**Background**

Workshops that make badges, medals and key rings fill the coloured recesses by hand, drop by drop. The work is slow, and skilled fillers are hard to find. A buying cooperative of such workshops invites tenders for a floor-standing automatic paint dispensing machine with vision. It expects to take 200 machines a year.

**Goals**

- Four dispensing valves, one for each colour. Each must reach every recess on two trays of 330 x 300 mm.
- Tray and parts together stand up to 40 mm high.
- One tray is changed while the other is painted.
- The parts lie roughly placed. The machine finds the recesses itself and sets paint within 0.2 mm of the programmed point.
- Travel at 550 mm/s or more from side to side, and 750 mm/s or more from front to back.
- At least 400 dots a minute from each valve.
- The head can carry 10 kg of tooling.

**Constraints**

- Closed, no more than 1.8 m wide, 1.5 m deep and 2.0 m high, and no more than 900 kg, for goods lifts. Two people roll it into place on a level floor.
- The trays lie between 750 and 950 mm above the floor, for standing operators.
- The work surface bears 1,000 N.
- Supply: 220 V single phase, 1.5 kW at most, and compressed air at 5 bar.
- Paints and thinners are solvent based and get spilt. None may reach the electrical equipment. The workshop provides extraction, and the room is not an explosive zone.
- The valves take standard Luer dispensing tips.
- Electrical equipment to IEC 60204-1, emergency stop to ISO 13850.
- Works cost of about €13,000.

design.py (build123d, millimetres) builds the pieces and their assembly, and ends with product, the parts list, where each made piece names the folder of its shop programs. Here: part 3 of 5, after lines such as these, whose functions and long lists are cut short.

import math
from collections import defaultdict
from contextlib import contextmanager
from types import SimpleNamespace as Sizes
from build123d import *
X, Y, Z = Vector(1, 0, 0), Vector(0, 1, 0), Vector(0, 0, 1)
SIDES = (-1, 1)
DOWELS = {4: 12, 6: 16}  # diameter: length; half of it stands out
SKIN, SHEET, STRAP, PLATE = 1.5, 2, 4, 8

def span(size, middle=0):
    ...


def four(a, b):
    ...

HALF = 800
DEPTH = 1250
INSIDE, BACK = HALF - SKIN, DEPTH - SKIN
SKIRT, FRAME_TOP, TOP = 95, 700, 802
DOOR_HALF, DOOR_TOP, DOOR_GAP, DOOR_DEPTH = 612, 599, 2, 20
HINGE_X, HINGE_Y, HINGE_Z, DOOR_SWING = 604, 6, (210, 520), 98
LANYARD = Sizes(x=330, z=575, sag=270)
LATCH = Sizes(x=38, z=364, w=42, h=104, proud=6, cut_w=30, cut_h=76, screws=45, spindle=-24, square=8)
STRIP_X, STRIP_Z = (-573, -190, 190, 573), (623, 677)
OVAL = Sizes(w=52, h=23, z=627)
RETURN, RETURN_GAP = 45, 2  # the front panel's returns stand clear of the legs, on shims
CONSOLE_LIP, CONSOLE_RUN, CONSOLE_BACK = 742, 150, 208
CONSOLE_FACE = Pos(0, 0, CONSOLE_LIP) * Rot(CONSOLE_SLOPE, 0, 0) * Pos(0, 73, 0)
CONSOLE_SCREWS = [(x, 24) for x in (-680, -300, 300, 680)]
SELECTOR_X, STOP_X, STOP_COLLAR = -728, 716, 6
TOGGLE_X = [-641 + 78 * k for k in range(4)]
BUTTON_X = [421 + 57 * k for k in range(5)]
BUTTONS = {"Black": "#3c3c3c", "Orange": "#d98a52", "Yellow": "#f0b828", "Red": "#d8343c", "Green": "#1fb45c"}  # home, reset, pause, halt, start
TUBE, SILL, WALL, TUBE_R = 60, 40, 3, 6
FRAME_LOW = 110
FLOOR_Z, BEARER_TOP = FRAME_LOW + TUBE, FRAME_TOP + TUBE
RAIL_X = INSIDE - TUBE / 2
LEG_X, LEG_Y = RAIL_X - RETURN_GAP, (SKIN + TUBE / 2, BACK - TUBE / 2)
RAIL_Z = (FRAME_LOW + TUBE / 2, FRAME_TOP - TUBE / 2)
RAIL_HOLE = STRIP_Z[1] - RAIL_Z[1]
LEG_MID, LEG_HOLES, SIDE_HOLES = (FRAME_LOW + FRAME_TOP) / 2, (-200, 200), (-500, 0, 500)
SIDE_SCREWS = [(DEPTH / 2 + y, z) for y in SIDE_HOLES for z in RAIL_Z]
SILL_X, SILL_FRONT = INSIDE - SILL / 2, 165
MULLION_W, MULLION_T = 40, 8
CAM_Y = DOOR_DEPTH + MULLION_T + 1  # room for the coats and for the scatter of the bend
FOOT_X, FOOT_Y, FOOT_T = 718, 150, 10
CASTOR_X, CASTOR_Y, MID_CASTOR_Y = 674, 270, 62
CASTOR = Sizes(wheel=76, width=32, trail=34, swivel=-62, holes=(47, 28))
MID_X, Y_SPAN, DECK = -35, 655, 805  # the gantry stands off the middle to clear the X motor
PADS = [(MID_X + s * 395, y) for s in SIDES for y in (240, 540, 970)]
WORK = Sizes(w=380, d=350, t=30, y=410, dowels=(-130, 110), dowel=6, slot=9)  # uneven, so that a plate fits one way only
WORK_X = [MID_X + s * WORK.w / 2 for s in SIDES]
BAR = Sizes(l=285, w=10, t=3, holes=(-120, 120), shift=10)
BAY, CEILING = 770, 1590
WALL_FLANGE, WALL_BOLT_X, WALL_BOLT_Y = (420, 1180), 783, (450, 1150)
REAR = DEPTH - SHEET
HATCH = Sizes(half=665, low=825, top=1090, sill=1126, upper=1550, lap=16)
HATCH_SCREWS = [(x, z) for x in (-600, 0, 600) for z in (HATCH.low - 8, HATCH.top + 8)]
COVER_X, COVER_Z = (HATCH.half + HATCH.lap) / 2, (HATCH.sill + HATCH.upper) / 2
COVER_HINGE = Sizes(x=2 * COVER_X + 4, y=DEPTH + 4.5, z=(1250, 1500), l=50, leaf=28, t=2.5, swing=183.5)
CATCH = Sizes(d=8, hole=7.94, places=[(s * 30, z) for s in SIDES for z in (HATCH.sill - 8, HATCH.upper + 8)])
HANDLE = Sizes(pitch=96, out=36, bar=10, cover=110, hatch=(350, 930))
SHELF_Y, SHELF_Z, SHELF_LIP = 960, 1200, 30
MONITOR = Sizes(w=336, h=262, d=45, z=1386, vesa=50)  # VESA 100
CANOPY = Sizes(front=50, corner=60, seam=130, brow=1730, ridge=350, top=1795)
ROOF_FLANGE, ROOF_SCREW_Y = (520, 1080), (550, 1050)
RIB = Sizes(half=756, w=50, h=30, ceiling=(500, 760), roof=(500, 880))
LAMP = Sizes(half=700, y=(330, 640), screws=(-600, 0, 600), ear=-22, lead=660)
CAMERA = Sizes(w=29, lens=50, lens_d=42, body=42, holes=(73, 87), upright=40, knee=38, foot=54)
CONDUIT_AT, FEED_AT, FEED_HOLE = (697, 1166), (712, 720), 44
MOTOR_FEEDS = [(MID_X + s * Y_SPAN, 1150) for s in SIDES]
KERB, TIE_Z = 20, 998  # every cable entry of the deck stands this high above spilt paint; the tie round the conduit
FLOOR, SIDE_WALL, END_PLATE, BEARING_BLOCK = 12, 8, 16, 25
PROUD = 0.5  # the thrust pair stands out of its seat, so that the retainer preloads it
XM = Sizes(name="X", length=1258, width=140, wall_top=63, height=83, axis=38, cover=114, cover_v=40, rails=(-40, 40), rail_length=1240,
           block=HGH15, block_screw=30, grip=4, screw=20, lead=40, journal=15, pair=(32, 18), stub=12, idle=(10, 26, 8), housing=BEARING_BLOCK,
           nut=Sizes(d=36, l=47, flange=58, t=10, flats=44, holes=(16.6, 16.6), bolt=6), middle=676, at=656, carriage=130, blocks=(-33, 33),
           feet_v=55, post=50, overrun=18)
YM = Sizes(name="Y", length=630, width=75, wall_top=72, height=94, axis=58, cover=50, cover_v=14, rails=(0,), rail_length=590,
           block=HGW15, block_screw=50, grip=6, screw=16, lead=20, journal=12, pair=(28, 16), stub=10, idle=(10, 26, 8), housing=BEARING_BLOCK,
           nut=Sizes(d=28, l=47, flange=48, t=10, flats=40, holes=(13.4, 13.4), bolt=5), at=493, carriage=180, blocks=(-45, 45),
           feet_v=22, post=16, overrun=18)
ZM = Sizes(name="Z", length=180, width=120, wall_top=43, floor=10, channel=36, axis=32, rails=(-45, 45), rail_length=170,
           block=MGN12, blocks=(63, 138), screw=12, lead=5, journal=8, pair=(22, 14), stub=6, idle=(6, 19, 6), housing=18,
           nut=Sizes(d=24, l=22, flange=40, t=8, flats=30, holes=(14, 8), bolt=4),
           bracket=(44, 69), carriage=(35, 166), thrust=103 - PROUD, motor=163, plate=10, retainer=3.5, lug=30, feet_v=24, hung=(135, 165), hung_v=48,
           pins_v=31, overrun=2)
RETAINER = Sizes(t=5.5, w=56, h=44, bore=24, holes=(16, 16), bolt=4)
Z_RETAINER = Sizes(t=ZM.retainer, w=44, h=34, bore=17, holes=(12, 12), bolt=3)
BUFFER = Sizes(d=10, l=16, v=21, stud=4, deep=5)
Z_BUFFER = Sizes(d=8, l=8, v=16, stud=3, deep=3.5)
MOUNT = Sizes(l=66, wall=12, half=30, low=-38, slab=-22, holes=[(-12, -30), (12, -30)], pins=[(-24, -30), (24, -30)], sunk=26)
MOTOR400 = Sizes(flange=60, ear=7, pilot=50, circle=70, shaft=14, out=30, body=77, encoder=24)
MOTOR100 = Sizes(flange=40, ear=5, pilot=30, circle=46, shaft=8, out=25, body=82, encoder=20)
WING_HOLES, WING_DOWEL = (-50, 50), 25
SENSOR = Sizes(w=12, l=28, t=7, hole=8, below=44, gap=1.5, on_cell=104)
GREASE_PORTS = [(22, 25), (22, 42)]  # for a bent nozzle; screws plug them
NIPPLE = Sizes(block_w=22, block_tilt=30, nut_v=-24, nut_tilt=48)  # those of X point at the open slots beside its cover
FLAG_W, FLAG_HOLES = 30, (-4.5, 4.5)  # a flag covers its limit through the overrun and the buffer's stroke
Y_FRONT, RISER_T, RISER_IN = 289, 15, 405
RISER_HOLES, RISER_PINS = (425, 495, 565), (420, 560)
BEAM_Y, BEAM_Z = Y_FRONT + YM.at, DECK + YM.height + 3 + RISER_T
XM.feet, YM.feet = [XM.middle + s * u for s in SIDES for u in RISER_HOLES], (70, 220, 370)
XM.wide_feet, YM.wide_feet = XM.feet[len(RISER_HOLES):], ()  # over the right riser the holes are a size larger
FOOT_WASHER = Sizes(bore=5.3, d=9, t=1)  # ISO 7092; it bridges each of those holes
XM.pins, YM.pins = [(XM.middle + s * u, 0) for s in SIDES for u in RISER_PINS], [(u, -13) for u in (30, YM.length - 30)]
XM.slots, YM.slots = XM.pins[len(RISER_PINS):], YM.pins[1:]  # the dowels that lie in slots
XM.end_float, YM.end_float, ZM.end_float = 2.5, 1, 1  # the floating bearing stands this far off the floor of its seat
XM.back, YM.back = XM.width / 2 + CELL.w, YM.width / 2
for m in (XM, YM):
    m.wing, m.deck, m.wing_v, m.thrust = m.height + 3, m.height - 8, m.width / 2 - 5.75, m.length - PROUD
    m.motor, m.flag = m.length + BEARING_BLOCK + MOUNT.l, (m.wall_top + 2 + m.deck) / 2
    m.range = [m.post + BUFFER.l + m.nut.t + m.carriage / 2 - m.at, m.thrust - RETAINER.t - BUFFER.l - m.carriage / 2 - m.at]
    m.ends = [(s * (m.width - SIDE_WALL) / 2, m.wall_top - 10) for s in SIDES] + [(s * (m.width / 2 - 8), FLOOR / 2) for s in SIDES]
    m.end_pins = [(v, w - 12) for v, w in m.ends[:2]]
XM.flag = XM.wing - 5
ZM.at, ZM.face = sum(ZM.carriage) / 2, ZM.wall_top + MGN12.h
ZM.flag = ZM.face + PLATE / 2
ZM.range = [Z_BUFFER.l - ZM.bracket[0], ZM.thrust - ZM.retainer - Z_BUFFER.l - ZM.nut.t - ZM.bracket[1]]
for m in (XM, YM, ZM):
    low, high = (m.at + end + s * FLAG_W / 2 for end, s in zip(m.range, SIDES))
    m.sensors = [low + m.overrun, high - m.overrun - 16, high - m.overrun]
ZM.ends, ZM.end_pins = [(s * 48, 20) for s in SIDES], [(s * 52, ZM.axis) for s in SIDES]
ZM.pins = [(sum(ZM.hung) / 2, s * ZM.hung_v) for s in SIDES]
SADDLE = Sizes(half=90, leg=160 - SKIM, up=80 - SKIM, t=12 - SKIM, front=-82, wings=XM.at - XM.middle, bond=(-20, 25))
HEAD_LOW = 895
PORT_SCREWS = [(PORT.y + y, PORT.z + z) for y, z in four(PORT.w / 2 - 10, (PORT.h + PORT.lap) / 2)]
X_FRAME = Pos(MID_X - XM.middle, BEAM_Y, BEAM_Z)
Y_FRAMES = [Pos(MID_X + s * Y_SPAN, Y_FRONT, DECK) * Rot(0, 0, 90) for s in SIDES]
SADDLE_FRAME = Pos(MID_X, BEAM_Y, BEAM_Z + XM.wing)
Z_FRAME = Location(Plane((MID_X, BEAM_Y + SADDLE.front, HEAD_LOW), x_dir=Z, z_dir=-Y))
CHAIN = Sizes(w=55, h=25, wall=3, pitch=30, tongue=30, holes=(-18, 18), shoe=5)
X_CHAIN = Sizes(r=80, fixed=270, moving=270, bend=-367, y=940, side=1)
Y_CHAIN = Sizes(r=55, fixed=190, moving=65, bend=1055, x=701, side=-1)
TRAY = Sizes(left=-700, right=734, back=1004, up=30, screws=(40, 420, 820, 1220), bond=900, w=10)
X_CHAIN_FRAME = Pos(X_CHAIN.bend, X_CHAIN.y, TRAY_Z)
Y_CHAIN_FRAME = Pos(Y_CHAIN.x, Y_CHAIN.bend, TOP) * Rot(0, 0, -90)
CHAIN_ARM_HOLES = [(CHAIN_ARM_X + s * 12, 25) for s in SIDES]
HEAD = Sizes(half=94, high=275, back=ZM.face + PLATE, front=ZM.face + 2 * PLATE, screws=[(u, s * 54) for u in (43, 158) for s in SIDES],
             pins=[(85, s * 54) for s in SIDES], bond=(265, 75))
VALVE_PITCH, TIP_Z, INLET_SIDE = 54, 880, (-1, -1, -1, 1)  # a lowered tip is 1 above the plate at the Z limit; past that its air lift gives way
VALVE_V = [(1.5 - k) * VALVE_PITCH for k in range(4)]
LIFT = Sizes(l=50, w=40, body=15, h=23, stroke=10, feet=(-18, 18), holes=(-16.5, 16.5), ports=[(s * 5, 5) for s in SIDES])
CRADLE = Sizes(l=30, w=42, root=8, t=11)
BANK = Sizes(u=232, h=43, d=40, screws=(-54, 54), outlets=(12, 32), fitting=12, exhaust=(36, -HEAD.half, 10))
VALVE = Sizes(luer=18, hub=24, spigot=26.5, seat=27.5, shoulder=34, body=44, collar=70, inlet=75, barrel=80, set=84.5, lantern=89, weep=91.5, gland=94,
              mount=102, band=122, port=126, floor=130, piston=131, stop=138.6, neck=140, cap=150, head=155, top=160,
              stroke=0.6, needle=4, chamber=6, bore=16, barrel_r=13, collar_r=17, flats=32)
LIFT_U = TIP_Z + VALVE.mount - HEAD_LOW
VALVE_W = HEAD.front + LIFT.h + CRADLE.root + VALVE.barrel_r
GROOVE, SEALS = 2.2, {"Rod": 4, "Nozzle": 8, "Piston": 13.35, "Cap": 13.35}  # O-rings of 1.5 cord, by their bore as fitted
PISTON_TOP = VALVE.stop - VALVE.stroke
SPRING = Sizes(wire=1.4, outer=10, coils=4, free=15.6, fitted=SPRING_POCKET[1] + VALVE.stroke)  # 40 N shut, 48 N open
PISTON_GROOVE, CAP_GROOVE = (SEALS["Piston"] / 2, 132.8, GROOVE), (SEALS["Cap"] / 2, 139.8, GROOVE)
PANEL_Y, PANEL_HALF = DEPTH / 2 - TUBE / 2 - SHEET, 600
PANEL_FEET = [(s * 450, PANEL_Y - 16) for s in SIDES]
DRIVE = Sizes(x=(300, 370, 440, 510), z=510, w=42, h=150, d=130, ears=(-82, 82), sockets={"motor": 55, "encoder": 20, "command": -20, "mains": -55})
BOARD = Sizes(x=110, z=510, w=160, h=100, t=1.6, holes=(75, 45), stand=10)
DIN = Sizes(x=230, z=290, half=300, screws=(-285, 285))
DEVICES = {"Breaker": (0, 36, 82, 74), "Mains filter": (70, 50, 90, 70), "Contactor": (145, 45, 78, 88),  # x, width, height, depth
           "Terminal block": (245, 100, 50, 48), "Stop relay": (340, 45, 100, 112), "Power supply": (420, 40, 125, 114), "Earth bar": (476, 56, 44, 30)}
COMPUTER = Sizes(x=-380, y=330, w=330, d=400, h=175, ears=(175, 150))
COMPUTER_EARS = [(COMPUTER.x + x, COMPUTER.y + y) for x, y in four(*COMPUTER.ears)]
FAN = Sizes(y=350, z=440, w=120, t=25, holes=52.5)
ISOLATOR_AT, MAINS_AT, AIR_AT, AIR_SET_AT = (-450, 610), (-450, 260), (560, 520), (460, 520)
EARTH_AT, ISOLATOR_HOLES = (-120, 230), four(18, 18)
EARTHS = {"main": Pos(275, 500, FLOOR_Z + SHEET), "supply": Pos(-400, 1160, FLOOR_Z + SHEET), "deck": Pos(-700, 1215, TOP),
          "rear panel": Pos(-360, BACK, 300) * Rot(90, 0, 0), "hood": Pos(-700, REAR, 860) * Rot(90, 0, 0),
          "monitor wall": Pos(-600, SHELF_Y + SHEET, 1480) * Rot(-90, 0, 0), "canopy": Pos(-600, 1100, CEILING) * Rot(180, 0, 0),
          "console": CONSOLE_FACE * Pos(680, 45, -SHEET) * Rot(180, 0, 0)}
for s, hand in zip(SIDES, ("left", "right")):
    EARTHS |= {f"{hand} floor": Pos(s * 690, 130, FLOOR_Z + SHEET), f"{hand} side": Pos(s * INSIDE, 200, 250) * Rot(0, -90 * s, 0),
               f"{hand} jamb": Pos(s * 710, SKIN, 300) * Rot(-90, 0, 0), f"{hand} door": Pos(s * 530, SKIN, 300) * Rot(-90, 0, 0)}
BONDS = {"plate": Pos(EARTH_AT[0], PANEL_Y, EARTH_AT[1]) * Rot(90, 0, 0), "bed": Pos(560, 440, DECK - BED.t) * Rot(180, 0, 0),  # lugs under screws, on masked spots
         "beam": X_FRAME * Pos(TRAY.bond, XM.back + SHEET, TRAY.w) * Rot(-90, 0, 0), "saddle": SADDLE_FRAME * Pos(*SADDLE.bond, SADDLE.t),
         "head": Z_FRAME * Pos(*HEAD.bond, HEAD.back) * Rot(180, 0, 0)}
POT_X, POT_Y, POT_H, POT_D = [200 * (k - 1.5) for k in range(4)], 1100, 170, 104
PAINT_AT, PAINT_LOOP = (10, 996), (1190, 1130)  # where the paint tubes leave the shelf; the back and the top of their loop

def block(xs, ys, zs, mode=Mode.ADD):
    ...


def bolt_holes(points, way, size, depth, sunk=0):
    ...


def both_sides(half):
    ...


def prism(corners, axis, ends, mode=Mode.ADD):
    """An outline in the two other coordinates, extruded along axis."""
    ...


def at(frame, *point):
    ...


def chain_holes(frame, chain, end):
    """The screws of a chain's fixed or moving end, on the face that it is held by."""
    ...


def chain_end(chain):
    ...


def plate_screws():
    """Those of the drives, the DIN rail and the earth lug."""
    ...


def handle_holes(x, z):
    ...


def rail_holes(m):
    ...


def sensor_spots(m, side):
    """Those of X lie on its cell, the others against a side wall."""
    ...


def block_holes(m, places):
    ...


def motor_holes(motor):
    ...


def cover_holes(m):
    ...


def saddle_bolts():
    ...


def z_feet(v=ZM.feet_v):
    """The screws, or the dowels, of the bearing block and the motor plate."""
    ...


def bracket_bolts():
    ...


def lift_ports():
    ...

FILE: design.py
def make_din_rail():
    """EN 60715, 35 x 7.5."""
    half = [(13.5, 0), (13.5, -6.5), (17.5, -6.5), (17.5, -7.5), (12.5, -7.5), (12.5, -1)]
    with BuildPart() as part:
        prism([(y, z) for z, y in both_sides(half)], "x", span(2 * DIN.half))
        bolt_holes([(x, 0, 0) for x in DIN.screws], -Y, 4, 1)
    return part.part


def din_device(name):
    _, w, h, d = DEVICES[name]
    with BuildPart() as part:
        block(span(w), (-0.7 * d, -7.5), span(h))
        block(span(w), (-d, -7.5), span(h / 2))
        for s in SIDES:  # sprung hooks behind the rail's lips
            prism([(-7.5, s * 17.55), (-6.45, s * 17.55), (-6.45, s * 17), (-4.5, s * 17.55), (-4.5, s * 19), (-7.5, s * 19)], "x", span(w))
    return part.part


# ---------------------------------------------------------------- places, in the order of assembly

PLACES, BODIES = defaultdict(list), defaultdict(list, cabinet=[])
JOINS, JOINTS, STOPS, COUPLES, DRIVES, SPRINGS, STEPS = [], [], [], [], [], [], [[]]
HERE = Location()


def way(frame, direction):
    return at(frame, *direction) - frame.position


def facing(point, direction):
    return Location(Plane(point, z_dir=direction))


def place(name, places, body="cabinet"):
    names = []
    for spot in places if isinstance(places, list) else [places]:
        PLACES[name].append(spot)
        names.append(f"{name}-{len(PLACES[name])}")
    BODIES[body] += names
    return names


def step(names, *moves):
    """One step of the order; the moves lead from its place outward."""
    moves = [[round(c, 3) for c in move] for move in moves]
    how = {"path": moves} if len(moves) > 1 else {"from": list(Vector(moves[0]).normalized()), "travel": Vector(moves[0]).length} if moves else {}
    STEPS[-1].append({"put": list(names), **how})


def join(kind, names, *others):
    JOINS.extend([a, b, kind] for a in names for b in others)


def put(name, places, *moves, body="cabinet", **joins):
    names = place(name, places, body)
    step(names, *moves)
    for kind, others in joins.items():
        join(kind, names, *others)
    return names


def form_in_place(name, spot, how, kind, *others):
    names = place(name, spot)
    STEPS[-1].append({"put": names, "in_place": how})
    join(kind, names, *others)


def screws(size, points, head, frame=HERE, body="cabinet", kind="Cap"):
    length = float(size.split("x")[1])
    return put(f"{kind} screw {size}", [frame * facing(p, head) for p in points], way(frame, head) * (length + 12), body=body)


def clinch_nuts(size, points, side, sheet, *moves, body="cabinet"):
    put(f"Clinch nut M{size}", [facing(p, side) for p in points], *(moves or [side * 10]), body=body, press=sheet)


def rivet_nuts(size, points, side, member, *moves):
    put(f"Rivet nut M{size}", [facing(p, side) for p in points], side * 30, *moves, stake=member)


def pins(points, out, into, frame=HERE, body="cabinet", d=4, second="Diamond pin"):
    """Two pins in a joint's face; the second is a diamond pin, or a dowel that lies in a slot."""
    a, b = (Vector(p) for p in points)
    for name, point in (("Dowel", a), (second, b)):
        spot = Location(Plane(point - out * DOWELS[d] / 2, x_dir=a - b, z_dir=out))
        put(f"{name} {d}", frame * spot, way(frame, out) * 60, body=body, press=into)


def earth(sheet, *names, body="cabinet"):
    """The studs are welded on before coating, and masked."""
    spots = [EARTHS[name] for name in names]
    out = way(spots[0], Z) * 20
    join("weld", sheet, *put("Earth stud", spots, out, body=body))
    for name, z in (("Earth lug", 1), ("Toothed washer", 2), ("Nut M4", 2.5)):
        put(name, [spot * Pos(0, 0, z) for spot in spots], out, body=body)


def earth_screw(name, size="M4x8", body="cabinet", travel=20):
    spot = BONDS[name]
    for piece, z in (("Earth lug", 0), ("Toothed washer", 1)):
        put(piece, spot * Pos(0, 0, z), way(spot, Z) * travel, body=body)
    screws(size, [(0, 0, 1.5)], Z, spot, body, "Button")


@contextmanager
def group(name, *moves):
    STEPS.append([])
    yield
    steps = STEPS.pop()
    STEPS[-1].append({"group": name, "steps": steps})
    step(["@" + name], *moves)


def joint(name, kind, on, moves, point, axis, **more):
    JOINTS.append({"name": name, "type": kind, "on": on, "moves": moves, "at": list(point), "axis": [round(c) for c in axis], **more})


def stops(name, ends, *pairs):
    STOPS.extend({"joint": name, "at": end, "between": pair} for end, pair in zip(ends, pairs))


def leg_nuts(side):
    return [(side * (INSIDE - RETURN_GAP), LEG_Y[0], LEG_MID + z) for z in LEG_HOLES]


def weld_frame():
    """MIG welded in a jig; then the pads are milled, and the holes for the bed and the rivet nuts drilled. The sheets are stitched on."""
    middle, flip = DEPTH / 2, {1: HERE, -1: Rot(0, 180, 0)}
    low = put("Cross rail", Pos(0, middle, RAIL_Z[0]))
    sides = {s: put("Side rail", Pos(s * RAIL_X, middle, RAIL_Z[0]) * flip[s], X * 80 * s, weld=low) for s in SIDES}
    legs = {(s, y): put("Leg", Pos(s * LEG_X, y, LEG_MID) * flip[s], X * 80 * s, weld=sides[s]) for s in SIDES for y in LEG_Y}
    front_legs, rear_legs = ([legs[s, y][0] for s in SIDES] for y in LEG_Y)
    front = put("Long rail", Pos(0, DOOR_DEPTH + DOOR_GAP + TUBE / 2, RAIL_Z[0]), Z * -80, weld=front_legs)
    rear = put("Long rail", Pos(0, LEG_Y[1], RAIL_Z[0]) * Rot(0, 0, 180), Y * 80, weld=rear_legs)
    under = FRAME_LOW - FOOT_T / 2
    for k, (s, t) in enumerate(four(1, 1), 1):
        x, y = s * FOOT_X, middle + t * (middle - FOOT_Y)
        with group(f"foot plate {k}", Z * -30):
            plate = put("Foot plate", Pos(x, y, under) * flip[s] * Rot(90 + 90 * t, 0, 0), weld=sides[s])
            put("Weld nut", Pos(x, y, FRAME_LOW), Z * 20, weld=plate)
    for y, rail in ((MID_CASTOR_Y, front), (DEPTH - MID_CASTOR_Y, rear)):
        put("Castor plate", Pos(0, y, under), Z * -30, weld=rail)
    with group("floor", Z * 560):
        floor = put("Floor", Pos(0, 0, FLOOR_Z), weld=sides[1] + sides[-1] + front + rear)
        clinch_nuts(4, [(x, y, FLOOR_Z) for x, y in COMPUTER_EARS + PANEL_FEET], -Z, floor)
        earth(floor, "supply", "main", "left floor", "right floor")
    tops = [put("Side rail", Pos(s * RAIL_X, middle, RAIL_Z[1]) * flip[s], Z * 80, weld=[legs[s, y][0] for y in LEG_Y])[0] for s in SIDES]
    header = put("Console rail", Pos(0, LEG_Y[0], RAIL_Z[1]), Z * 80, weld=front_legs)
    cross = put("Cross rail", Pos(0, middle, RAIL_Z[1]), Z * 80, weld=tops)
    hangers = put("Stay", [Pos(x, PANEL_Y + SHEET + SILL / 2, STRIP_Z[0]) for x in STRIP_X[::3]], Y * -60, Z * 120, weld=cross)
    back = put("Long rail", Pos(0, LEG_Y[1], RAIL_Z[1]) * Rot(0, 0, 180), Z * 80, weld=rear_legs)
    stays = put("Stay", [Pos(x, SKIN + SILL / 2, STRIP_Z[0]) for x in STRIP_X], Y * -60, weld=header)
    put("Mullion", Pos(0, DOOR_DEPTH + MULLION_T / 2, LEG_MID), Y * -60, weld=header + front)
    bearers = [put("Bearer", Pos(0, y, FRAME_TOP + TUBE / 2), Z * 80, weld=tops)[0] for _, y in PADS[:3]]
    for k, (x, y) in enumerate(PADS):
        put("Bed pad", Pos(x, y, BEARER_TOP), Z * 30, weld=[bearers[k % 3]])
    bearers += put("Bearer", Pos(0, LEG_Y[1], FRAME_TOP + TUBE / 2), Z * 80, weld=back)
    sills = put("Side sill", [Pos(s * SILL_X, SILL_FRONT, BEARER_TOP + SILL / 2) * flip[s] for s in SIDES], Z * 60, weld=bearers)
    sills += put("Rear sill", Pos(0, BACK - SILL / 2, BEARER_TOP + SILL / 2), Z * 60, weld=sills)
    for s, sill in zip(SIDES, sills):
        rivet_nuts(6, [(s * WALL_BOLT_X, y, TOP - SHEET) for y in WALL_BOLT_Y], Z, [sill])
    with group("deck", Z * 30):
        deck = put("Deck skin", Pos(0, 0, TOP), weld=sills)
        clinch_nuts(4, [p - Z * SHEET for p in chain_holes(Y_CHAIN_FRAME, Y_CHAIN, "fixed")], -Z, deck)
        earth(deck, "deck")
    for s, top in zip(SIDES, tops):
        rivet_nuts(5, leg_nuts(s), X * s, legs[s, LEG_Y[0]])
        for z, rail in zip(RAIL_Z, (sides[s], [top])):
            rivet_nuts(5, [(s * INSIDE, middle + y, z) for y in SIDE_HOLES], X * s, rail)
    for y, z, side, rail in ((SKIN, RAIL_Z[1], -Y, header), (BACK, RAIL_Z[1], Y, back), (BACK, RAIL_Z[0], Y, rear)):
        rivet_nuts(5, [(x, y, z + RAIL_HOLE) for x in STRIP_X], side, rail)
    for x, stay in zip(STRIP_X, stays):
        rivet_nuts(5, [(x, SKIN, STRIP_Z[0])], -Y, [stay])
    for x, stay in zip(STRIP_X[::3], hangers):
        rivet_nuts(5, [(x, PANEL_Y + SHEET, STRIP_Z[0])], -Y, [stay], Z * -100, Y * -620)

def fit_running_gear():
    under = FRAME_LOW - FOOT_T
    castors = [Pos(x, DEPTH / 2 + y, 0) for x, y in four(CASTOR_X, DEPTH / 2 - CASTOR_Y)] + [Pos(0, y, 0) for y in (MID_CASTOR_Y, DEPTH - MID_CASTOR_Y)]
    for spot in castors:
        wheel = spot * Rot(0, 0, CASTOR.swivel) * facing((CASTOR.trail, 0, CASTOR.wheel / 2), Y)
        step(place("Castor fork", spot) + place("Castor wheel", wheel), Z * -30)
    screws("M8x14", [at(spot, x, y, under - 5) for spot in castors for x, y in four(*CASTOR.holes)], -Z)
    feet = [Pos(x, DEPTH / 2 + y, 0) for x, y in four(FOOT_X, DEPTH / 2 - FOOT_Y)]
    for k, spot in enumerate(feet):
        with group(f"foot {k + 1}", Z * -150):
            put("Foot", spot)
            put("Nut M16", spot * facing((0, 0, under), -Z), Z * 70)


def fit_electrics():
    with group("electrical plate", Y * -40, X * 1500):
        plate = put("Electrical plate", Pos(0, PANEL_Y, 0))
        clinch_nuts(4, [(x, PANEL_Y + SHEET, z) for x, z in plate_screws()], Y, plate)
        posts = [(BOARD.x + x, BOARD.z + z) for x, z in four(*BOARD.holes)]
        put("Standoff", [facing((x, PANEL_Y + SHEET, z), -Y) for x, z in posts], Y * 20, press=plate)
        board = PANEL_Y + SHEET - BOARD.stand
        put("IO board", Pos(BOARD.x, board, BOARD.z) * Rot(90, 0, 0), Y * -40)
        screws("M3x8", [(x, board - BOARD.t, z) for x, z in posts], -Y)
        put("Servo drive", [Pos(x, PANEL_Y, DRIVE.z) for x in DRIVE.x], Y * -40)
        screws("M4x8", [(x, PANEL_Y - 3, DRIVE.z + e) for x in DRIVE.x for e in DRIVE.ears], -Y, kind="Button")
        rail = put("DIN rail", Pos(DIN.x, PANEL_Y, DIN.z), Y * -160)
        screws("M4x6", [(DIN.x + x, PANEL_Y - 1, DIN.z) for x in DIN.screws], -Y, kind="Button")
        for name, (x, *_) in DEVICES.items():
            put(name, Pos(x, PANEL_Y, DIN.z), Y * -160, snap=rail)
        earth_screw("plate", "M4x6", travel=160)
    screws("M5x10", [(x, PANEL_Y, STRIP_Z[0]) for x in STRIP_X[::3]], -Y, kind="Button")
    put("Button screw M4x6", [Pos(x, y, FLOOR_Z + 2 * SHEET) for x, y in PANEL_FEET], Z * 20, Y * -620)
    put("Computer", Pos(COMPUTER.x, COMPUTER.y, FLOOR_Z + SHEET), Y * -560)
    screws("M4x6", [(x, y, FLOOR_Z + 2 * SHEET) for x, y in COMPUTER_EARS], Z, kind="Button")
    # Once the lines are drawn in, each entry is stopped round them with duct seal, which is left out here
    put("Cable entry", [Pos(x, y, TOP) for x, y in (FEED_AT, CONDUIT_AT, *MOTOR_FEEDS)], Z * 20, snap=["Deck skin-1"])


def fit_bed():
    with group("bed", Z * 60):
        bed = put("Bed", Pos(0, 0, DECK))
        earth_screw("bed")
    for name, z in (("Washer M8", 0), ("Cap screw M8x35", 1.6)):
        put(name, [facing((x, y, BEARER_TOP - WALL - z), -Z) for x, y in PADS], Z * -200, X * 1400)
    for frame in Y_FRAMES:
        pins([(u, v, 0) for u, v in YM.pins], Z, bed, frame, second="Dowel")
    for x in WORK_X:
        pins([(x + d, WORK.y, DECK) for d in WORK.dowels], Z, bed, d=WORK.dowel, second="Dowel")
    put("Work plate", [Pos(x, WORK.y, DECK) for x in WORK_X], Z * 40)
    screws("M10x35", [(x, WORK.y, DECK + WORK.t - 10) for x in WORK_X], Z)
    top = DECK + WORK.t + BAR.t / 2
    bars = [Pos(x, WORK.y + (WORK.d - BAR.w) / 2 - 2, top) for x in WORK_X] + [Pos(MID_X - BAR.w / 2, WORK.y - BAR.shift, top) * Rot(0, 0, 90)]
    put("Locating bar", bars, Z * 20)
    screws("M3x8", [at(bar, h, 0, BAR.t / 2) for bar in bars for h in BAR.holes], Z, kind="Button")


def fit_rails(m, frame, seat_w, blocks, fixed, moving):
    r = m.block.rail
    put(f"{m.name} rail", [frame * Pos(0, v, seat_w) for v in m.rails], way(frame, Z) * 90, body=fixed)
    screws(r.screw, [(u, v, seat_w + r.h - r.sunk) for u in rail_holes(m) for v in m.rails], Z, frame, fixed)
    for u in reversed(blocks):
        put(f"{m.name} guide block", [frame * Pos(u, v, seat_w) for v in m.rails], way(frame, -X) * (u + m.block.l), body=moving)


def fit_bearing(name, spot, direction, fixed, turning):
    rings = place(f"{name} inner ring", spot, turning) + place(f"{name} outer ring", spot, fixed)
    step(rings, direction * 30)
    return rings


def fit_thrust_pair(m, frame, r, b, prefix, fixed, turning):
    """The bearing block with its angular-contact pair, retainer and buffer."""
    inward, centre = way(frame, -X), frame * Pos(m.thrust, 0, m.axis)
    housing = put(f"{m.name} bearing block", frame * Pos(m.thrust + PROUD, 0, 0), body=fixed)
    fit_bearing(f"{m.name} thrust", centre * facing((0, 0, 0), X), inward, fixed, turning)
    put(f"{prefix}retainer".capitalize(), centre, inward * 20, body=fixed)
    size, kind = ("M3x10", "Button") if m is ZM else ("M4x16", "Cap")  # low heads leave the Z buffer half of its length as stroke
    screws(size, [(-r.t, v, w) for v, w in four(*r.holes)], -X, centre, fixed, kind)
    return housing, put(f"{prefix}buffer".capitalize(), centre * facing((-r.t, b.v, 0), -X), inward * 20, body=fixed)


def fit_floating_bearing(m, frame, name, spindle, fixed, turning):
    """It is pressed to the screw's shoulder by its inner ring; the end plate slides over it later."""
    rings = fit_bearing(name, frame * facing((0, 0, m.axis), -X), way(frame, -X), fixed, turning)
    join("press", rings[:1], *spindle)


def fit_idle_end(m, frame, name, thick, b, prefix, fixed):
    along = way(frame, X)
    with group(f"{name} idle end", along * -80):
        put(f"{m.name} end plate", frame, body=fixed)
        if post := getattr(m, "post", 0):
            put(f"{m.name} stop post", frame * facing((0, b.v, m.axis), X), along * 20, body=fixed)
        stop = put(f"{prefix}buffer".capitalize(), frame * facing((post, b.v, m.axis), X), along * 20, body=fixed)
    screws({END_PLATE: "M4x25", ZM.plate: "M4x20"}[thick], [(-thick, v, w) for v, w in m.ends], -X, frame, fixed)
    return stop


def fit_coupling(m, frame, motor, spindle, turning):
    put(f"{m.name} lock nut", frame * Pos(m.thrust + m.pair[1], 0, m.axis), way(frame, X) * 70, body=turning)
    return put(f"{m.name} coupling", frame * Pos(m.motor - motor.out, 0, m.axis), way(frame, X) * 70, body=turning, clamp=spindle)


def fit_motor(m, frame, motor, size, turn, hub, fixed, turning):
    spot = frame * Pos(m.motor, 0, m.axis) * Rot(turn, 0, 0)
    parts = place(f"Servo {size} stator", spot, fixed) + place(f"Servo {size} rotor", spot, turning)
    step(parts + place(f"Servo {size} encoder", spot * Pos(motor.body, 0, 0), fixed), way(frame, X) * 50)
    join("clamp", hub, parts[1])
    screws("M4x16" if motor is MOTOR400 else "M4x12", [(motor.ear, v, w) for v, w in motor_holes(motor)], X, spot, fixed)
    return parts


def screw_drive(m, frame, axis, fixed, turning, pair, motor, torque, speed):
    """The thrust of a servo on a ball screw of 90% efficiency; its peak is three times the rating."""
    joint(turning, "hinge", fixed, turning, at(frame, 0, 0, m.axis), way(frame, X))
    COUPLES.append({"follows": turning, "drive": axis, "ratio": -360 / m.lead, "between": pair, "unit": True})
    thrust = round(0.9 * torque * 2000 * math.pi / m.lead)
    DRIVES.append({"joint": axis, "by": motor, "rated": thrust, "peak": 3 * thrust, "speed": speed, "brake": m is ZM})


def fit_nipples(slide, flange, body):
    """One on the outer end of each X block, and one on the ball nut's flange."""
    for s, u in zip(SIDES, XM.blocks):
        spots = [slide * Pos(u + s * XM.block.l / 2, v, FLOOR + NIPPLE.block_w) * Rot(-t * NIPPLE.block_tilt, 0, 90 - 90 * s) for t, v in zip(SIDES, XM.rails)]
        put("Grease nipple", spots, X * 20 * s, Z * 90, body=body)
    put("Grease nipple", flange * Pos(-XM.nut.t, NIPPLE.nut_v, 0) * Rot(NIPPLE.nut_tilt, 0, 180), X * -20, Z * 90, body=body)


def build_module(m, frame, name, axis, fixed, moving, motor_turn, speed):
    turning, up, along = f"{name} screw", way(frame, Z), way(frame, X)
    slide = frame * Pos(m.at, 0, 0)
    with group(f"{name} module", up * 150):
        base = put(f"{m.name} body", frame, body=fixed)
        for u, out in ((0, -X), (m.length, X)):
            pins([(u, v, w) for v, w in m.end_pins], out, base, frame, fixed)
        fit_rails(m, frame, FLOOR, [m.at + u for u in m.blocks], fixed, moving)
        with group(f"{name} carriage", up * 110):
            table = put(f"{m.name} carriage", slide, body=moving)
            flange = slide * Pos(-m.carriage / 2, 0, m.axis)
            pair = place(f"{m.name} ball screw", frame * Pos(0, 0, m.axis), turning) + place(f"{m.name} ball nut", flange, moving)
            step(pair, along * -(m.motor - m.at + m.carriage / 2))
            screws(f"M{m.nut.bolt}x20", [(-m.nut.t, v, w) for v, w in four(*m.nut.holes)], -X, flange, moving)
            fit_floating_bearing(m, frame, "Floating", pair[:1], fixed, turning)
        head = FLOOR + m.block.h - m.grip + m.block_screw
        screws(f"M{m.block.bolt}x{m.block_screw}", [(u, v, head) for u, v in block_holes(m, m.blocks)], Z, slide, moving)
        pins([(s * WING_DOWEL, s * m.wing_v, m.wing) for s in SIDES], Z, table, slide, moving)
        if m is XM:
            fit_nipples(slide, flange, moving)
        with group(f"{name} drive end", along * 110):
            housing, far = fit_thrust_pair(m, frame, RETAINER, BUFFER, "", fixed, turning)
            pins([(m.length + BEARING_BLOCK, v, m.axis + w) for v, w in MOUNT.pins], X, housing, frame, fixed)
        screws("M4x35", [(m.length + BEARING_BLOCK, v, w) for v, w in m.ends], X, frame, fixed)
        near = fit_idle_end(m, frame, name, END_PLATE, BUFFER, "", fixed)
        hub = fit_coupling(m, frame, MOTOR400, pair[:1], turning)
        mount = frame * Pos(m.motor, 0, m.axis)
        put("Motor mount", mount, along * 80, body=fixed)
        screws("M5x50", [(-MOUNT.sunk, v, w) for v, w in MOUNT.holes], X, mount, fixed)
        motor = fit_motor(m, frame, MOTOR400, 400, motor_turn, hub, fixed, turning)
    feet = [(u, s * m.feet_v, FLOOR - 5.5) for u in m.feet for s in SIDES]
    if m.wide_feet:
        put("Washer M5", [frame * Pos(u, v, w) for u, v, w in feet if u in m.wide_feet], up * 28, body=fixed)
    screws("M5x16", [(u, v, w + FOOT_WASHER.t * (u in m.wide_feet)) for u, v, w in feet], Z, frame, fixed)
    put(f"{m.name} cover", frame * Pos(0, 0, m.height - 3), up * 40, body=fixed)
    screws("M4x10", [(u, v, m.height) for u, v in cover_holes(m)], Z, frame, fixed, "Button")
    screw_drive(m, frame, axis, fixed, turning, pair, motor, 1.27, speed)
    stops(axis, m.range, [pair[1], near[0]], table + far)


def fit_sensors(m, frame, side, fixed, moving):
    """Two limits and the home switch, and the flag that passes them."""
    spots = [frame * spot for spot in sensor_spots(m, side)]
    put("Sensor", spots[::2], way(spots[0], Y) * 20, body=fixed)
    put("Home sensor", spots[1], way(spots[0], Y) * 20, body=fixed)
    screws("M3x12", [at(spot, 0, SENSOR.t, 0) for spot in spots], way(spots[0], Y), body=fixed)
    spot = frame * Pos(m.at, side * m.width / 2, m.flag) * Rot(0, 0, 90 - 90 * side)
    put("X flag" if m is XM else "Flag", spot, way(spot, Y) * 20, body=moving)
    screws("M3x8", [(u, SKIN, 0) for u in FLAG_HOLES], Y, spot, moving)


def build_gantry():
    joint("y", "slide", "cabinet", "bridge", at(Y_FRAMES[1], YM.at, 0, FLOOR), Y, range=YM.range)
    joint("x", "slide", "bridge", "saddle", at(X_FRAME, XM.at, 0, FLOOR), X, range=XM.range)
    for s, frame, name in zip(SIDES, Y_FRAMES, ("left y", "right y")):
        build_module(YM, frame, name, "y", "cabinet", "bridge", 90, 833)
        fit_sensors(YM, frame, -s, "cabinet", "bridge")
        screws("M5x8", [(u, s * YM.width / 2, w) for u, w in GREASE_PORTS], Y * s, frame, kind="Button")
        riser = Pos(MID_X + s * Y_SPAN, BEAM_Y, BEAM_Z - RISER_T) * Rot(0, 0, 90 - 90 * s)
        plate = put("Riser", riser, Z * 30, body="bridge")
        screws("M5x16", [(t * YM.wing_v, u, RISER_T - 8) for u in WING_HOLES for t in SIDES], Z, riser, "bridge")
        # The left riser alone places the beam lengthwise; the right one's dowels lie in slots, so that the span of the Y rails may stray
        pins([(u - Y_SPAN, 0, RISER_T) for u in RISER_PINS], Z, plate, riser, "bridge", second="Diamond pin" if s < 0 else "Dowel")
    build_module(XM, X_FRAME, "x", "x", "bridge", "saddle", 0, 630)
    fit_sensors(XM, X_FRAME, 1, "bridge", "saddle")
    with group("tray", Y * 350):
        tray = put("Chain tray", HERE, body="bridge")
        clinch_nuts(4, [p - Z * SHEET for p in chain_holes(X_CHAIN_FRAME, X_CHAIN, "fixed")], -Z, tray, body="bridge")
    screws("M4x8", [(u, XM.back + SHEET, TRAY.w) for u in TRAY.screws], Y, X_FRAME, "bridge", "Button")
    earth_screw("beam", "M4x10", "bridge")
    put("Saddle", SADDLE_FRAME, Z * 30, body="saddle")
    screws("M5x20", [(SADDLE.wings + u, s * XM.wing_v, SADDLE.t) for u in WING_HOLES for s in SIDES], Z, SADDLE_FRAME, "saddle")
    earth_screw("saddle", body="saddle")


def build_z():
    m, frame, turning = ZM, Z_FRAME, "z screw"
    joint("z", "slide", "saddle", "head", at(frame, m.at, 0, m.wall_top), Z, range=m.range)
    with group("z module", Y * -40):
        base, feet = put("Z body", frame, body="saddle"), [(u, v, m.floor) for u, v in z_feet(m.pins_v)]
        for points, out in ((feet[:2], Z), (feet[2:], Z), ([(0, v, w) for v, w in m.end_pins], -X), ([(u, v, 0) for u, v in m.pins], -Z)):
            pins(points, out, base, frame, "saddle")
        with group("z spindle", Y * -70):
            _, far = fit_thrust_pair(m, frame, Z_RETAINER, Z_BUFFER, "z ", "saddle", turning)
            with group("z nut", Z * -60):
                bracket = put("Z nut bracket", frame, body="head")
                flange = frame * Pos(m.bracket[1], 0, m.axis) * Rot(0, 0, 180)
                pair = place("Z ball screw", frame * Pos(0, 0, m.axis), turning) + place("Z ball nut", flange, "head")
                step(pair, Z * 90)
                screws("M4x16", [(-m.nut.t, v, w) for v, w in four(*m.nut.holes)], -X, flange, "head", "Button")
                fit_floating_bearing(m, frame, "Z floating", pair[:1], "saddle", turning)
            hub = fit_coupling(m, frame, MOTOR100, pair[:1], turning)
        screws("M4x12", [(u, v, 5) for u, v in z_feet()[:2]], -Z, frame, "saddle")
        put("Z motor plate", frame * Pos(m.motor, 0, 0), Y * -70, body="saddle")
        screws("M4x12", [(u, v, 5) for u, v in z_feet()[2:]], -Z, frame, "saddle")
        fit_rails(m, frame, m.wall_top, m.blocks, "saddle", "head")
        near = fit_idle_end(m, frame, "z", m.plate, Z_BUFFER, "z ", "saddle")
        motor = fit_motor(m, frame, MOTOR100, 100, -90, hub, "saddle", turning)
        with group("z table", Y * -20):
            table = put("Z carriage", frame * Pos(0, 0, m.face), body="head")
            pins([(u, v, HEAD.back) for u, v in HEAD.pins], Z, table, frame, "head")
        screws("M3x8", [(u, v, HEAD.back - 3) for u, v in block_holes(m, m.blocks)], Z, frame, "head", "Button")
        screws("M5x12", [(u, v, HEAD.back - 5.2) for u, v in bracket_bolts()], Z, frame, "head")
        fit_sensors(m, frame, -1, "saddle", "head")
    screws("M6x25", saddle_bolts(), Y, SADDLE_FRAME, "saddle")
    screw_drive(m, frame, "z", "saddle", turning, pair, motor, 0.32, 300)
    stops("z", m.range, bracket + near, [pair[1], far[0]])


def throttle_frames(v):
    return [Z_FRAME * Pos(LIFT_U, v, HEAD.front) * Location(Plane(port, x_dir=Z, z_dir=X)) for port in lift_ports()]


def valve_frame(v):
    return Pos(at(Z_FRAME, TIP_Z - HEAD_LOW, v, VALVE_W))


def build_valve(k, v):
    """Air under the piston lifts the needle off the nozzle; air from the cap shuts it fast, and the spring alone if the air fails."""
    frame, lift, needle = valve_frame(v), f"lift {k}", f"needle {k}"
    cradle, clocked = Z_FRAME * Pos(LIFT_U, v, HEAD.front + LIFT.h), frame * Rot(0, 0, 90 + 90 * INLET_SIDE[k - 1])
    with group(f"valve {k}", Y * -60):
        barrel = put("Valve barrel", frame, body=lift)
        put("Rod seal", frame * Pos(0, 0, VALVE.gland + 1), Z * -30, body=lift)
        put("Lantern ring", frame, Z * -30, body=lift)
        with group(f"paint chamber {k}", Z * -30):
            put("Valve body", clocked, body=lift)
            put("Needle seal", frame * Pos(0, 0, VALVE.lantern), Z * 10, body=lift)
        screws("M4x6", [(0, -VALVE.barrel_r, VALVE.set)], -Y, frame, lift, "Set")
        with group(f"plunger {k}", Z * 150):
            piston = put("Piston", frame, body=needle)
            point = put("Needle", frame, Z * -20, body=needle)
            put("Piston seal", frame * Pos(0, 0, PISTON_GROOVE[1] + GROOVE / 2), Z * 15, body=needle)
        spring = put("Valve spring", frame * Pos(0, 0, PISTON_TOP), Z * 20, body=lift)
        with group(f"cap {k}", Z * 20):
            cap = put("Valve cap", frame, body=lift)
            put("Lock ring", frame * Pos(0, 0, VALVE.cap), Z * -20, body=lift)
            put("Cap seal", frame * Pos(0, 0, CAP_GROOVE[1] + GROOVE / 2), Z * -15, body=lift)
        with group(f"seat {k}", Z * -30):
            nozzle = put("Nozzle", frame, body=lift)
            put("Nozzle seal", frame * Pos(0, 0, VALVE.body + GROOVE / 2), Z * 15, body=lift)
        put("Dispensing tip", frame, Z * -15, body=lift)
        put("Tip nut", frame, Z * -40, body=lift)
        put("Straight fitting", frame * Pos(0, 0, VALVE.top), Z * 15, body=lift)
        put("Elbow fitting", frame * Pos(VALVE.flats / 2, 0, VALVE.port), X * 15, body=lift)
        put("Elbow fitting", clocked * Pos(-VALVE.flats / 2, 0, VALVE.inlet) * Rot(0, 0, 180), way(clocked, X) * -15, body=lift)
        put("Cradle", cradle, Y * 20, body=lift)
        screws("M5x8", [(0, 0, 5.2)], -Z, cradle, lift)
    screws("M3x16", [(0, h, CRADLE.t) for h in LIFT.holes], Z, cradle, lift)
    joint(needle, "slide", lift, needle, at(frame, 0, 0, PISTON_TOP), Z, range=[0, VALVE.stroke])
    stops(needle, (0, VALVE.stroke), point + nozzle, piston + cap)
    DRIVES.append({"joint": needle, "by": barrel + piston, "rated": 35, "peak": 52, "speed": 60})  # 5 and 5.9 bar, less spring and seals
    SPRINGS.append({"copy": spring[0], "from": [needle, list(at(frame, 0, 0, PISTON_TOP))], "to": [lift, list(at(frame, 0, 0, PISTON_TOP + SPRING.fitted))]})


def build_head():
    with group("head plate", Y * -30):
        put("Head plate", Z_FRAME * Pos(0, 0, HEAD.back), body="head")
        earth_screw("head", body="head")
        for k, v in enumerate(VALVE_V, 1):
            spot, lift = Z_FRAME * Pos(LIFT_U, v, HEAD.front), f"lift {k}"
            pair = place("Lift body", spot, "head") + place("Lift table", spot, lift)
            step(pair, Y * -40)
            put("Throttle", throttle_frames(v), Z * 15, body="head")
            joint(lift, "slide", "head", lift, spot.position, Z, range=[-LIFT.stroke, 0])
            stops(lift, (-LIFT.stroke, 0), pair, pair)
            DRIVES.append({"joint": lift, "by": pair, "rated": 38, "peak": 45, "speed": 200})
        bank = Z_FRAME * Pos(BANK.u, 0, HEAD.front)
        put("Solenoid bank", bank, Y * -40, body="head")
        put("Silencer", bank * facing(BANK.exhaust, -Y), X * 20, body="head")
        screws("M4x8", [(LIFT_U + u, v, HEAD.back + 4.5) for u in LIFT.feet for v in VALVE_V] +
               [(BANK.u + BANK.h / 2, v, HEAD.back + 4.5) for v in BANK.screws], -Z, Z_FRAME, "head")
    screws("M5x16", [(u, v, HEAD.front) for u, v in HEAD.screws], Z, Z_FRAME, "head")
    for k, v in enumerate(VALVE_V, 1):
        build_valve(k, v)


def fit_chains():
    put("Chain arm", SADDLE_FRAME, Z * 200, body="saddle")
    screws("M4x12", [(x, y, SADDLE.t + STRAP) for x, y in CHAIN_ARM_HOLES], Z, SADDLE_FRAME, "saddle", "Button")
    for name, frame, chain, fixed, moving, t in (("X", X_CHAIN_FRAME, X_CHAIN, "bridge", "saddle", STRAP), ("Y", Y_CHAIN_FRAME, Y_CHAIN, "cabinet", "bridge", SHEET)):
        step(place(f"{name} chain", frame, fixed) + place(f"{name} chain end", frame * chain_end(chain), moving), Y * 400)
        screws("M4x8", [p + Z * CHAIN.wall for p in chain_holes(frame, chain, "fixed")], Z, body=fixed, kind="Button")
        screws(f"M4x{t + 4}", [p + Z * t * chain.side for p in chain_holes(frame, chain, "moving")], Z * chain.side, body=moving, kind="Button")


def fit_console():
    up = way(CONSOLE_FACE, Z)
    with group("console", Z * 110):
        sheet = put("Console", HERE)
        clinch_nuts(5, [(x, y, FRAME_TOP + SHEET) for x, y in CONSOLE_SCREWS], Z, sheet, Z * 5, Y * 200)
        earth(sheet, "console")
        put("Stiffener", Pos(0, (CONSOLE_RUN + CONSOLE_BACK) / 2, TOP - SHEET) * Rot(180, 0, 0), Z * -110, weld=sheet)  # spot welded
        put("Stop collar", CONSOLE_FACE * Pos(STOP_X, 0, 0), up * 60)
        for name, x in zip(("Selector", *(f"{colour} button" for colour in BUTTONS), "Stop button"), (SELECTOR_X, *BUTTON_X, STOP_X)):
            put(name, CONSOLE_FACE * Pos(x, 0, STOP_COLLAR * (x == STOP_X)), up * 90)
            put("Button nut" if x in BUTTON_X else "Ring nut", CONSOLE_FACE * facing((x, 0, -SHEET), -Z), up * -90)
        put("Toggle", [CONSOLE_FACE * Pos(x, 0, -SHEET) for x in TOGGLE_X], up * -110)
        put("Toggle nut", [CONSOLE_FACE * Pos(x, 0, 0) for x in TOGGLE_X], up * 60)
    put("Cap screw M5x8", [facing((x, y, FRAME_TOP - WALL), -Z) for x, y in CONSOLE_SCREWS], Z * -150, Y * -60)
    form_in_place("Deck seal", Pos(0, 0, TOP), "poured", "glue", "Deck skin-1", "Bed-1", *sheet)


def fit_door(s, hand):
    door, latch, leaves = f"{hand} door", f"{hand} latch", []
    for z in HINGE_Z:
        spot = Pos(s * HINGE_X, HINGE_Y, z) * Rot(0, 90 - 90 * s, 0)
        hook = place("Hinge hook", spot)
        leaves += place("Hinge leaf", spot, door)
        step(hook + leaves[-1:], Y * 60)
        join("weld", hook, "Front panel-1")
    sheet = put(door.capitalize(), HERE, Y * -40, body=door, weld=leaves)
    earth(sheet, door, body=door)
    anchor = facing((s * LANYARD.x, SKIN, LANYARD.z), Y)
    join("weld", sheet, *put("Lanyard stud", anchor, Y * 20, body=door))
    for name, z in (("Lanyard eye", 1), ("Nut M4", 2.5)):
        put(name, anchor * Pos(0, 0, z), Y * 20, body=door)
    joint(door, "hinge", "cabinet", door, (s * HINGE_X, HINGE_Y, HINGE_Z[0]), Z * s, range=[0, DOOR_SWING], after={latch: 90}, holds_by="hand")
    stops(door, (0, DOOR_SWING), sheet + ["Mullion-1"], sheet + hook)


def fit_latch(s, hand):
    door, latch = f"{hand} door", f"{hand} latch"
    pivot = Pos(s * LATCH.x, 0, LATCH.z + LATCH.spindle)
    pair = place("Latch housing", Pos(s * LATCH.x, 0, LATCH.z), door) + place("Latch spindle", pivot, latch)
    step(pair, Y * -40)
    screws("M3x6", [(s * LATCH.x, SKIN, LATCH.z + t * LATCH.screws) for t in SIDES], Y, body=door, kind="Button")
    joint(latch, "hinge", door, latch, pivot.position, Y, range=[0, 90], holds_by=pair)
    stops(latch, (0, 90), pair, pair)


def fit_front():
    for s in SIDES:
        anchor = Vector(s * MULLION_W / 2, DOOR_DEPTH + MULLION_T / 2, LANYARD.z)
        put("Lanyard eye", facing(anchor, X * s), Y * -40)
        screws("M4x8", [anchor + X * 1.5 * s], X * s)
    with group("front", Y * -70):
        panel = put("Front panel", HERE)
        rise = (SKIRT + DOOR_TOP - HATCH.sill - HATCH.upper) / 2 + 35
        put("Cover rib", [Pos(s * (DOOR_HALF + 50), SKIN, rise) * Rot(0, 0, 180) for s in SIDES], Y * 60, weld=panel)  # spot welded beside the hinges
        earth(panel, "left jamb", "right jamb")
        for fit in (fit_door, fit_latch):
            for s, hand in zip(SIDES, ("left", "right")):
                fit(s, hand)
        put("USB socket", Pos(0, 0, OVAL.z), Y * -20, snap=panel)
    screws("M5x10", [(x, 0, z) for x in STRIP_X for z in STRIP_Z], -Y, kind="Button")
    for s, hand, pivot in zip(SIDES, ("left", "right"), PLACES["Latch spindle"]):
        put("Panel shim", [facing(p, X * s) for p in leg_nuts(s)], Y * 21, X * 30 * s)
        screws("M5x16", [(s * HALF, LEG_Y[0], LEG_MID + z) for z in LEG_HOLES], X * s, kind="Button")
        put("Latch cam", pivot * Pos(0, CAM_Y + STRAP, 0) * Rot(0, 90 + 90 * s, 0) * Rot(90, 0, 0), Y * 60, X * 850 * s, body=f"{hand} latch")
        put("Button screw M5x10", pivot * facing((0, CAM_Y + STRAP, 0), Y), Y * 60, X * 850 * s, body=f"{hand} latch")


def fit_handle(x, z, body="cabinet", t=SKIN):
    put("Bow handle", Pos(x, DEPTH + t, z), Y * 20, body=body)
    screws("M4x10", handle_holes(x, z), -Y, Pos(0, DEPTH, 0), body, "Button")


def fit_pot_door(s, hand, wall):
    """Two magnets keep it shut; it opens until it lies on the hood's corner, just before its hinges' leaves would meet."""
    door, flip, h = f"{hand} pot door", Rot(0, 90 - 90 * s, 0), COVER_HINGE
    with group(door, Y * 30):
        cover = put("Upper cover", Pos(s * COVER_X, DEPTH, COVER_Z) * flip, body=door)
        put("Cover rib", Pos(s * COVER_X, DEPTH, 0), Y * -20, body=door, weld=cover)  # spot welded
        fit_handle(s * HANDLE.cover, COVER_Z, door, SHEET)
    for z in h.z:
        spot = Pos(s * h.x, h.y, z) * flip
        plate, leaf = place("Cover hinge plate", spot), place("Cover hinge leaf", spot, door)
        step(plate + leaf, Y * 30)
        join("weld", plate, *wall)
        join("weld", leaf, *cover)
    joint(door, "hinge", "cabinet", door, spot.position, Z * -s, range=[0, h.swing], holds_by="hand")
    stops(door, (0, h.swing), cover + wall, cover + [f"{hand.capitalize()} wall-1"])


def fit_hood():
    """TIG welded along its seams and ground flush."""
    with group("hood", Z * 420):
        rear = put("Rear wall", Pos(0, REAR, 0))
        clinch_nuts(4, [(x, REAR, z) for x, z in HATCH_SCREWS], -Y, rear)
        earth(rear, "hood")
        for s, hand in zip(SIDES, ("left", "right")):
            fit_pot_door(s, hand, rear)
        guard = put("Hand guard", HERE, Y * -60, weld=rear)
        linings = []
        for s, hand in zip(SIDES, ("Left", "Right")):
            between = Pos(s * (INSIDE + BAY + SKIN) / 2, 0, 0)
            with group(f"{hand.lower()} wall", X * 50 * s):
                skin = put(f"{hand} wall", Pos(s * HALF, 0, 0))
                clinch_nuts(5, [(s * WALL_BOLT_X, y, CEILING - SKIN) for y in WALL_BOLT_Y], -Z, skin, Z * -5, X * -40 * s)
                clinch_nuts(4, [(s * INSIDE, y, z) for y, z in PORT_SCREWS], X * -s, skin)
                strips = put("Wall edge", between, X * -40 * s, weld=skin) + put("Wall reveal", between, X * -40 * s, weld=skin)
                linings += put("Wall lining", Pos(s * (BAY + SKIN / 2), 0, 0), X * -20 * s, weld=strips)
            join("weld", skin, *rear)
            put("Hood post", Pos(s * (BAY - SILL / 2), REAR - SILL / 2, TOP), Z * 800, weld=rear + linings[-1:])
        with group("shelf", Z * 400):
            shelf = put("Monitor wall", Pos(0, SHELF_Y, SHELF_Z), weld=linings + guard)
            put("Pot rack", Pos(0, POT_Y, SHELF_Z + SHEET), Z * 400, weld=shelf)
            earth(shelf, "monitor wall")
        put("Magnetic catch", [facing((x, DEPTH, z), Y) for x, z in CATCH.places], Y * -20, press=rear)  # once the hood is coated
    for s in SIDES:
        for name, z in (("Washer M6", 0), ("Cap screw M6x16", 1.6)):
            put(name, [Pos(s * WALL_BOLT_X, y, TOP + SKIN + z) for y in WALL_BOLT_Y], Z * 260, X * -30 * s, Y * -1200)
    put("Conduit", Pos(*CONDUIT_AT, SHELF_Z + SHEET), Z * 820, snap=shelf)
    form_in_place("Cable tie", Pos(*CONDUIT_AT, TIE_Z - 2.5), "tied", "tie", "Conduit-1")
    put("Grommet", Pos(*PAINT_AT, SHELF_Z + SHEET), Z * 100, Y * 40, Z * 320, snap=shelf)
    put("Monitor", Pos(0, SHELF_Y, MONITOR.z), Y * -1000)
    screws("M4x10", [(x, SHELF_Y + SHEET, MONITOR.z + z) for x, z in four(MONITOR.vesa, MONITOR.vesa)], Y, kind="Button")
    put("Paint pot", [Pos(x, POT_Y, SHELF_Z + SHEET) for x in POT_X], Z * 400, rests=shelf)

def fit_canopy():
    inside = CEILING + SHEET
    with group("canopy", Z * 60):
        ceiling = put("Ceiling", Pos(0, 0, CEILING))
        ears = [(x, y + LAMP.ear) for x in LAMP.screws for y in LAMP.y]
        clinch_nuts(4, [(x, y, inside) for x, y in ears], Z, ceiling)
        put("Stiffener", [Pos(0, y, inside) for y in RIB.ceiling], Z * 20, weld=ceiling)  # spot welded
        earth(ceiling, "canopy")
        fascia = put("Fascia", HERE, Y * -100, weld=ceiling)
        for s, hand in zip(SIDES, ("Left", "Right")):
            gable = put(f"{hand} gable", Pos(s * HALF, 0, 0), X * 40 * s, weld=ceiling + fascia)
            clinch_nuts(5, [(s * WALL_BOLT_X, y, CANOPY.top - SKIN) for y in ROOF_SCREW_Y], -Z, gable, Z * -5, X * -40 * s, Z * 30)
        put("Lamp", [Pos(0, y, CEILING) for y in LAMP.y], Z * -20)
        screws("M4x8", [(x, y, CEILING - 2) for x, y in ears], -Z, kind="Button")
        for k, x in enumerate(WORK_X, 1):
            spot = Pos(x, WORK.y, inside)
            with group(f"camera {k}", Z * 220):
                clinch_nuts(4, [at(spot, s * 12, CAMERA.foot, SHEET) for s in SIDES], Z, put("Camera bracket", spot))
                put("Camera", spot, Y * -40)
                screws("M3x6", [(0, CAMERA.w / 2 + SHEET, z) for z in CAMERA.holes], Y, spot, kind="Button")
            screws("M4x8", [(s * 12, CAMERA.foot, -SHEET) for s in SIDES], -Z, spot, kind="Button")
        put("Grommet", Pos(*CONDUIT_AT, inside), Z * 220, snap=ceiling)
    screws("M5x8", [(s * WALL_BOLT_X, y, inside) for s in SIDES for y in WALL_BOLT_Y], Z, kind="Button")
    with group("roof", Z * 220):
        roof = put("Roof", HERE)
        put("Stiffener", [Pos(0, y, CANOPY.top) * Rot(180, 0, 0) for y in RIB.roof], Z * -220, weld=roof)  # spot welded
    screws("M5x8", [(s * WALL_BOLT_X, y, CANOPY.top + SKIN) for s in SIDES for y in ROOF_SCREW_Y], Z, kind="Button")


def close_up():
    for s, hand in zip(SIDES, ("left", "right")):
        with group(f"{hand} side", X * 50 * s):
            earth(put("Side panel", Pos(s * (HALF - SKIN / 2), 0, 0)), f"{hand} side")
            put("Fan", Pos(s * (INSIDE - FAN.t / 2) - FAN.t / 2, FAN.y, FAN.z) * Rot(0, 90, 0), X * -20 * s)  # in on the left, out on the right
            screws("M4x10", [(s * HALF, FAN.y + y, FAN.z + z) for y, z in four(FAN.holes, FAN.holes)], X * s, kind="Button")
        screws("M5x10", [(s * HALF, y, z) for y, z in SIDE_SCREWS], X * s, kind="Button")
        put("Port lid", Pos(s * (HALF + SKIN / 2), 0, 0), X * 20 * s)
        screws("M4x6", [(s * (HALF + SKIN), y, z) for y, z in PORT_SCREWS], X * s, kind="Button")
    with group("hatch", Y * 20):
        put("Rear hatch", Pos(0, DEPTH, 0))
        for s in SIDES:
            fit_handle(s * HANDLE.hatch[0], HANDLE.hatch[1])
    screws("M4x6", [(x, DEPTH + SKIN, z) for x, z in HATCH_SCREWS], Y, kind="Button")
    with group("rear panel", Y * 70):
        earth(put("Rear panel", Pos(0, BACK, 0)), "rear panel")
        outward = lambda spot, y: Pos(spot[0], y, spot[1]) * Rot(-90, 0, 0)
        put("Isolator", outward(ISOLATOR_AT, BACK), Y * -60)
        put("Isolator handle", outward(ISOLATOR_AT, DEPTH), Y * 60)
        screws("M4x16", [(x, y, 6) for x, y in ISOLATOR_HOLES], Z, outward(ISOLATOR_AT, DEPTH))
        put("Gland", outward(MAINS_AT, DEPTH), Y * 60)
        put("Gland nut", outward(MAINS_AT, BACK - 5), Y * -60)
        put("Air branch", outward(AIR_AT, BACK), Y * -60)
        put("Gland nut", outward(AIR_AT, DEPTH), Y * 60)
        put("Air set", Pos(AIR_SET_AT[0], DEPTH, AIR_SET_AT[1]), Y * 40)
        screws("M4x10", [(AIR_SET_AT[0] + s * 17, BACK, AIR_SET_AT[1]) for s in SIDES], -Y, kind="Button")
    screws("M5x10", [(x, DEPTH, z + RAIL_HOLE) for x in STRIP_X for z in RAIL_Z], Y, kind="Button")


# ---------------------------------------------------------------- cables and tubes

POWER, SIGNAL, EARTH, AIR, PAINT = "black rubber", "dark grey plastic", "#7fb51f plastic", "white plastic", "#f2f0ea plastic"
CONDUIT_PITCH, RISE_Y = 6.5, 880  # above the saddle the lines lean forward, clear of the monitor
LANES = [(7.6 * (k // 2 - 2.5), 4.5 * SIDES[k % 2]) for k in range(12)]  # across a chain, and outward from its middle line


def cable(d, finish, *legs):
    """Each leg is a body and the corners of the line on it; corners are rounded to 3.5 diameters, or to a fourth number."""
    corners = [(body, Vector(*tuple(c)[:3]), (*c, 3.5 * d)[3]) for body, line in legs for c in line]
    through = []

    def through_point(body, point, direction):
        if not through or (point - Vector(through[-1][1])).length > 0.5:
            through.append([body, [round(c, 1) for c in point], [round(c, 3) for c in direction]])

    through_point(corners[0][0], corners[0][1], (corners[1][1] - corners[0][1]).normalized())
    for (_, before, _), (body, point, r), (_, after, _) in zip(corners, corners[1:], corners[2:]):
        a, b = (point - before).normalized(), (after - point).normalized()
        back = min(r * math.tan(math.radians(a.get_angle(b)) / 2), (point - before).length / 2, (after - point).length / 2)
        through_point(body, point - a * back, a)
        through_point(body, point + b * back, b)
    through_point(corners[-1][0], corners[-1][1], (corners[-1][1] - corners[-2][1]).normalized())
    return {"d": d, "finish": finish, "through": through}


def in_chain(frame, chain, across, out):
    """A line's corners from a chain's fixed end round its bend, and its point at the moving end."""
    r, low = chain.r + out, CHAIN.h / 2 - out
    bend = [(*at(frame, -r, across, z), r) for z in (low, low + 2 * r)]
    return [at(frame, chain.fixed, across, low), *bend], [at(frame, chain.moving, across, low + 2 * r)]


def to_bridge(lane, start):
    """From the last corner of start up through the deck and the Y chain."""
    x, y = FEED_AT[0] + 8 * (lane // 3 - 1.5), FEED_AT[1] + 9 * (lane % 3 - 1)
    fixed, moving = in_chain(Y_CHAIN_FRAME, Y_CHAIN, *LANES[lane])
    return ("cabinet", [*start, (x, y, start[-1][2]), (x, y, TOP + 48), fixed[0] - Y * 55, *fixed]), ("bridge", moving)


def in_x_chain(lane):
    return in_chain(X_CHAIN_FRAME, X_CHAIN, *(-c for c in LANES[lane]))


def along_tray(lane, mouth, x, z):
    """From the tray's rear edge through the X chain, and to a height z at x."""
    fixed, (end,) = in_x_chain(lane)
    return ("bridge", [mouth, (mouth.X, fixed[0].Y, fixed[0].Z), *fixed]), ("saddle", [end, (x, end.Y, end.Z), (x, RISE_Y, z)])


def to_saddle(lane, start, x, z):
    cabinet, (_, (mouth,)) = to_bridge(lane, start)
    return cabinet, *along_tray(lane, mouth, x, z)
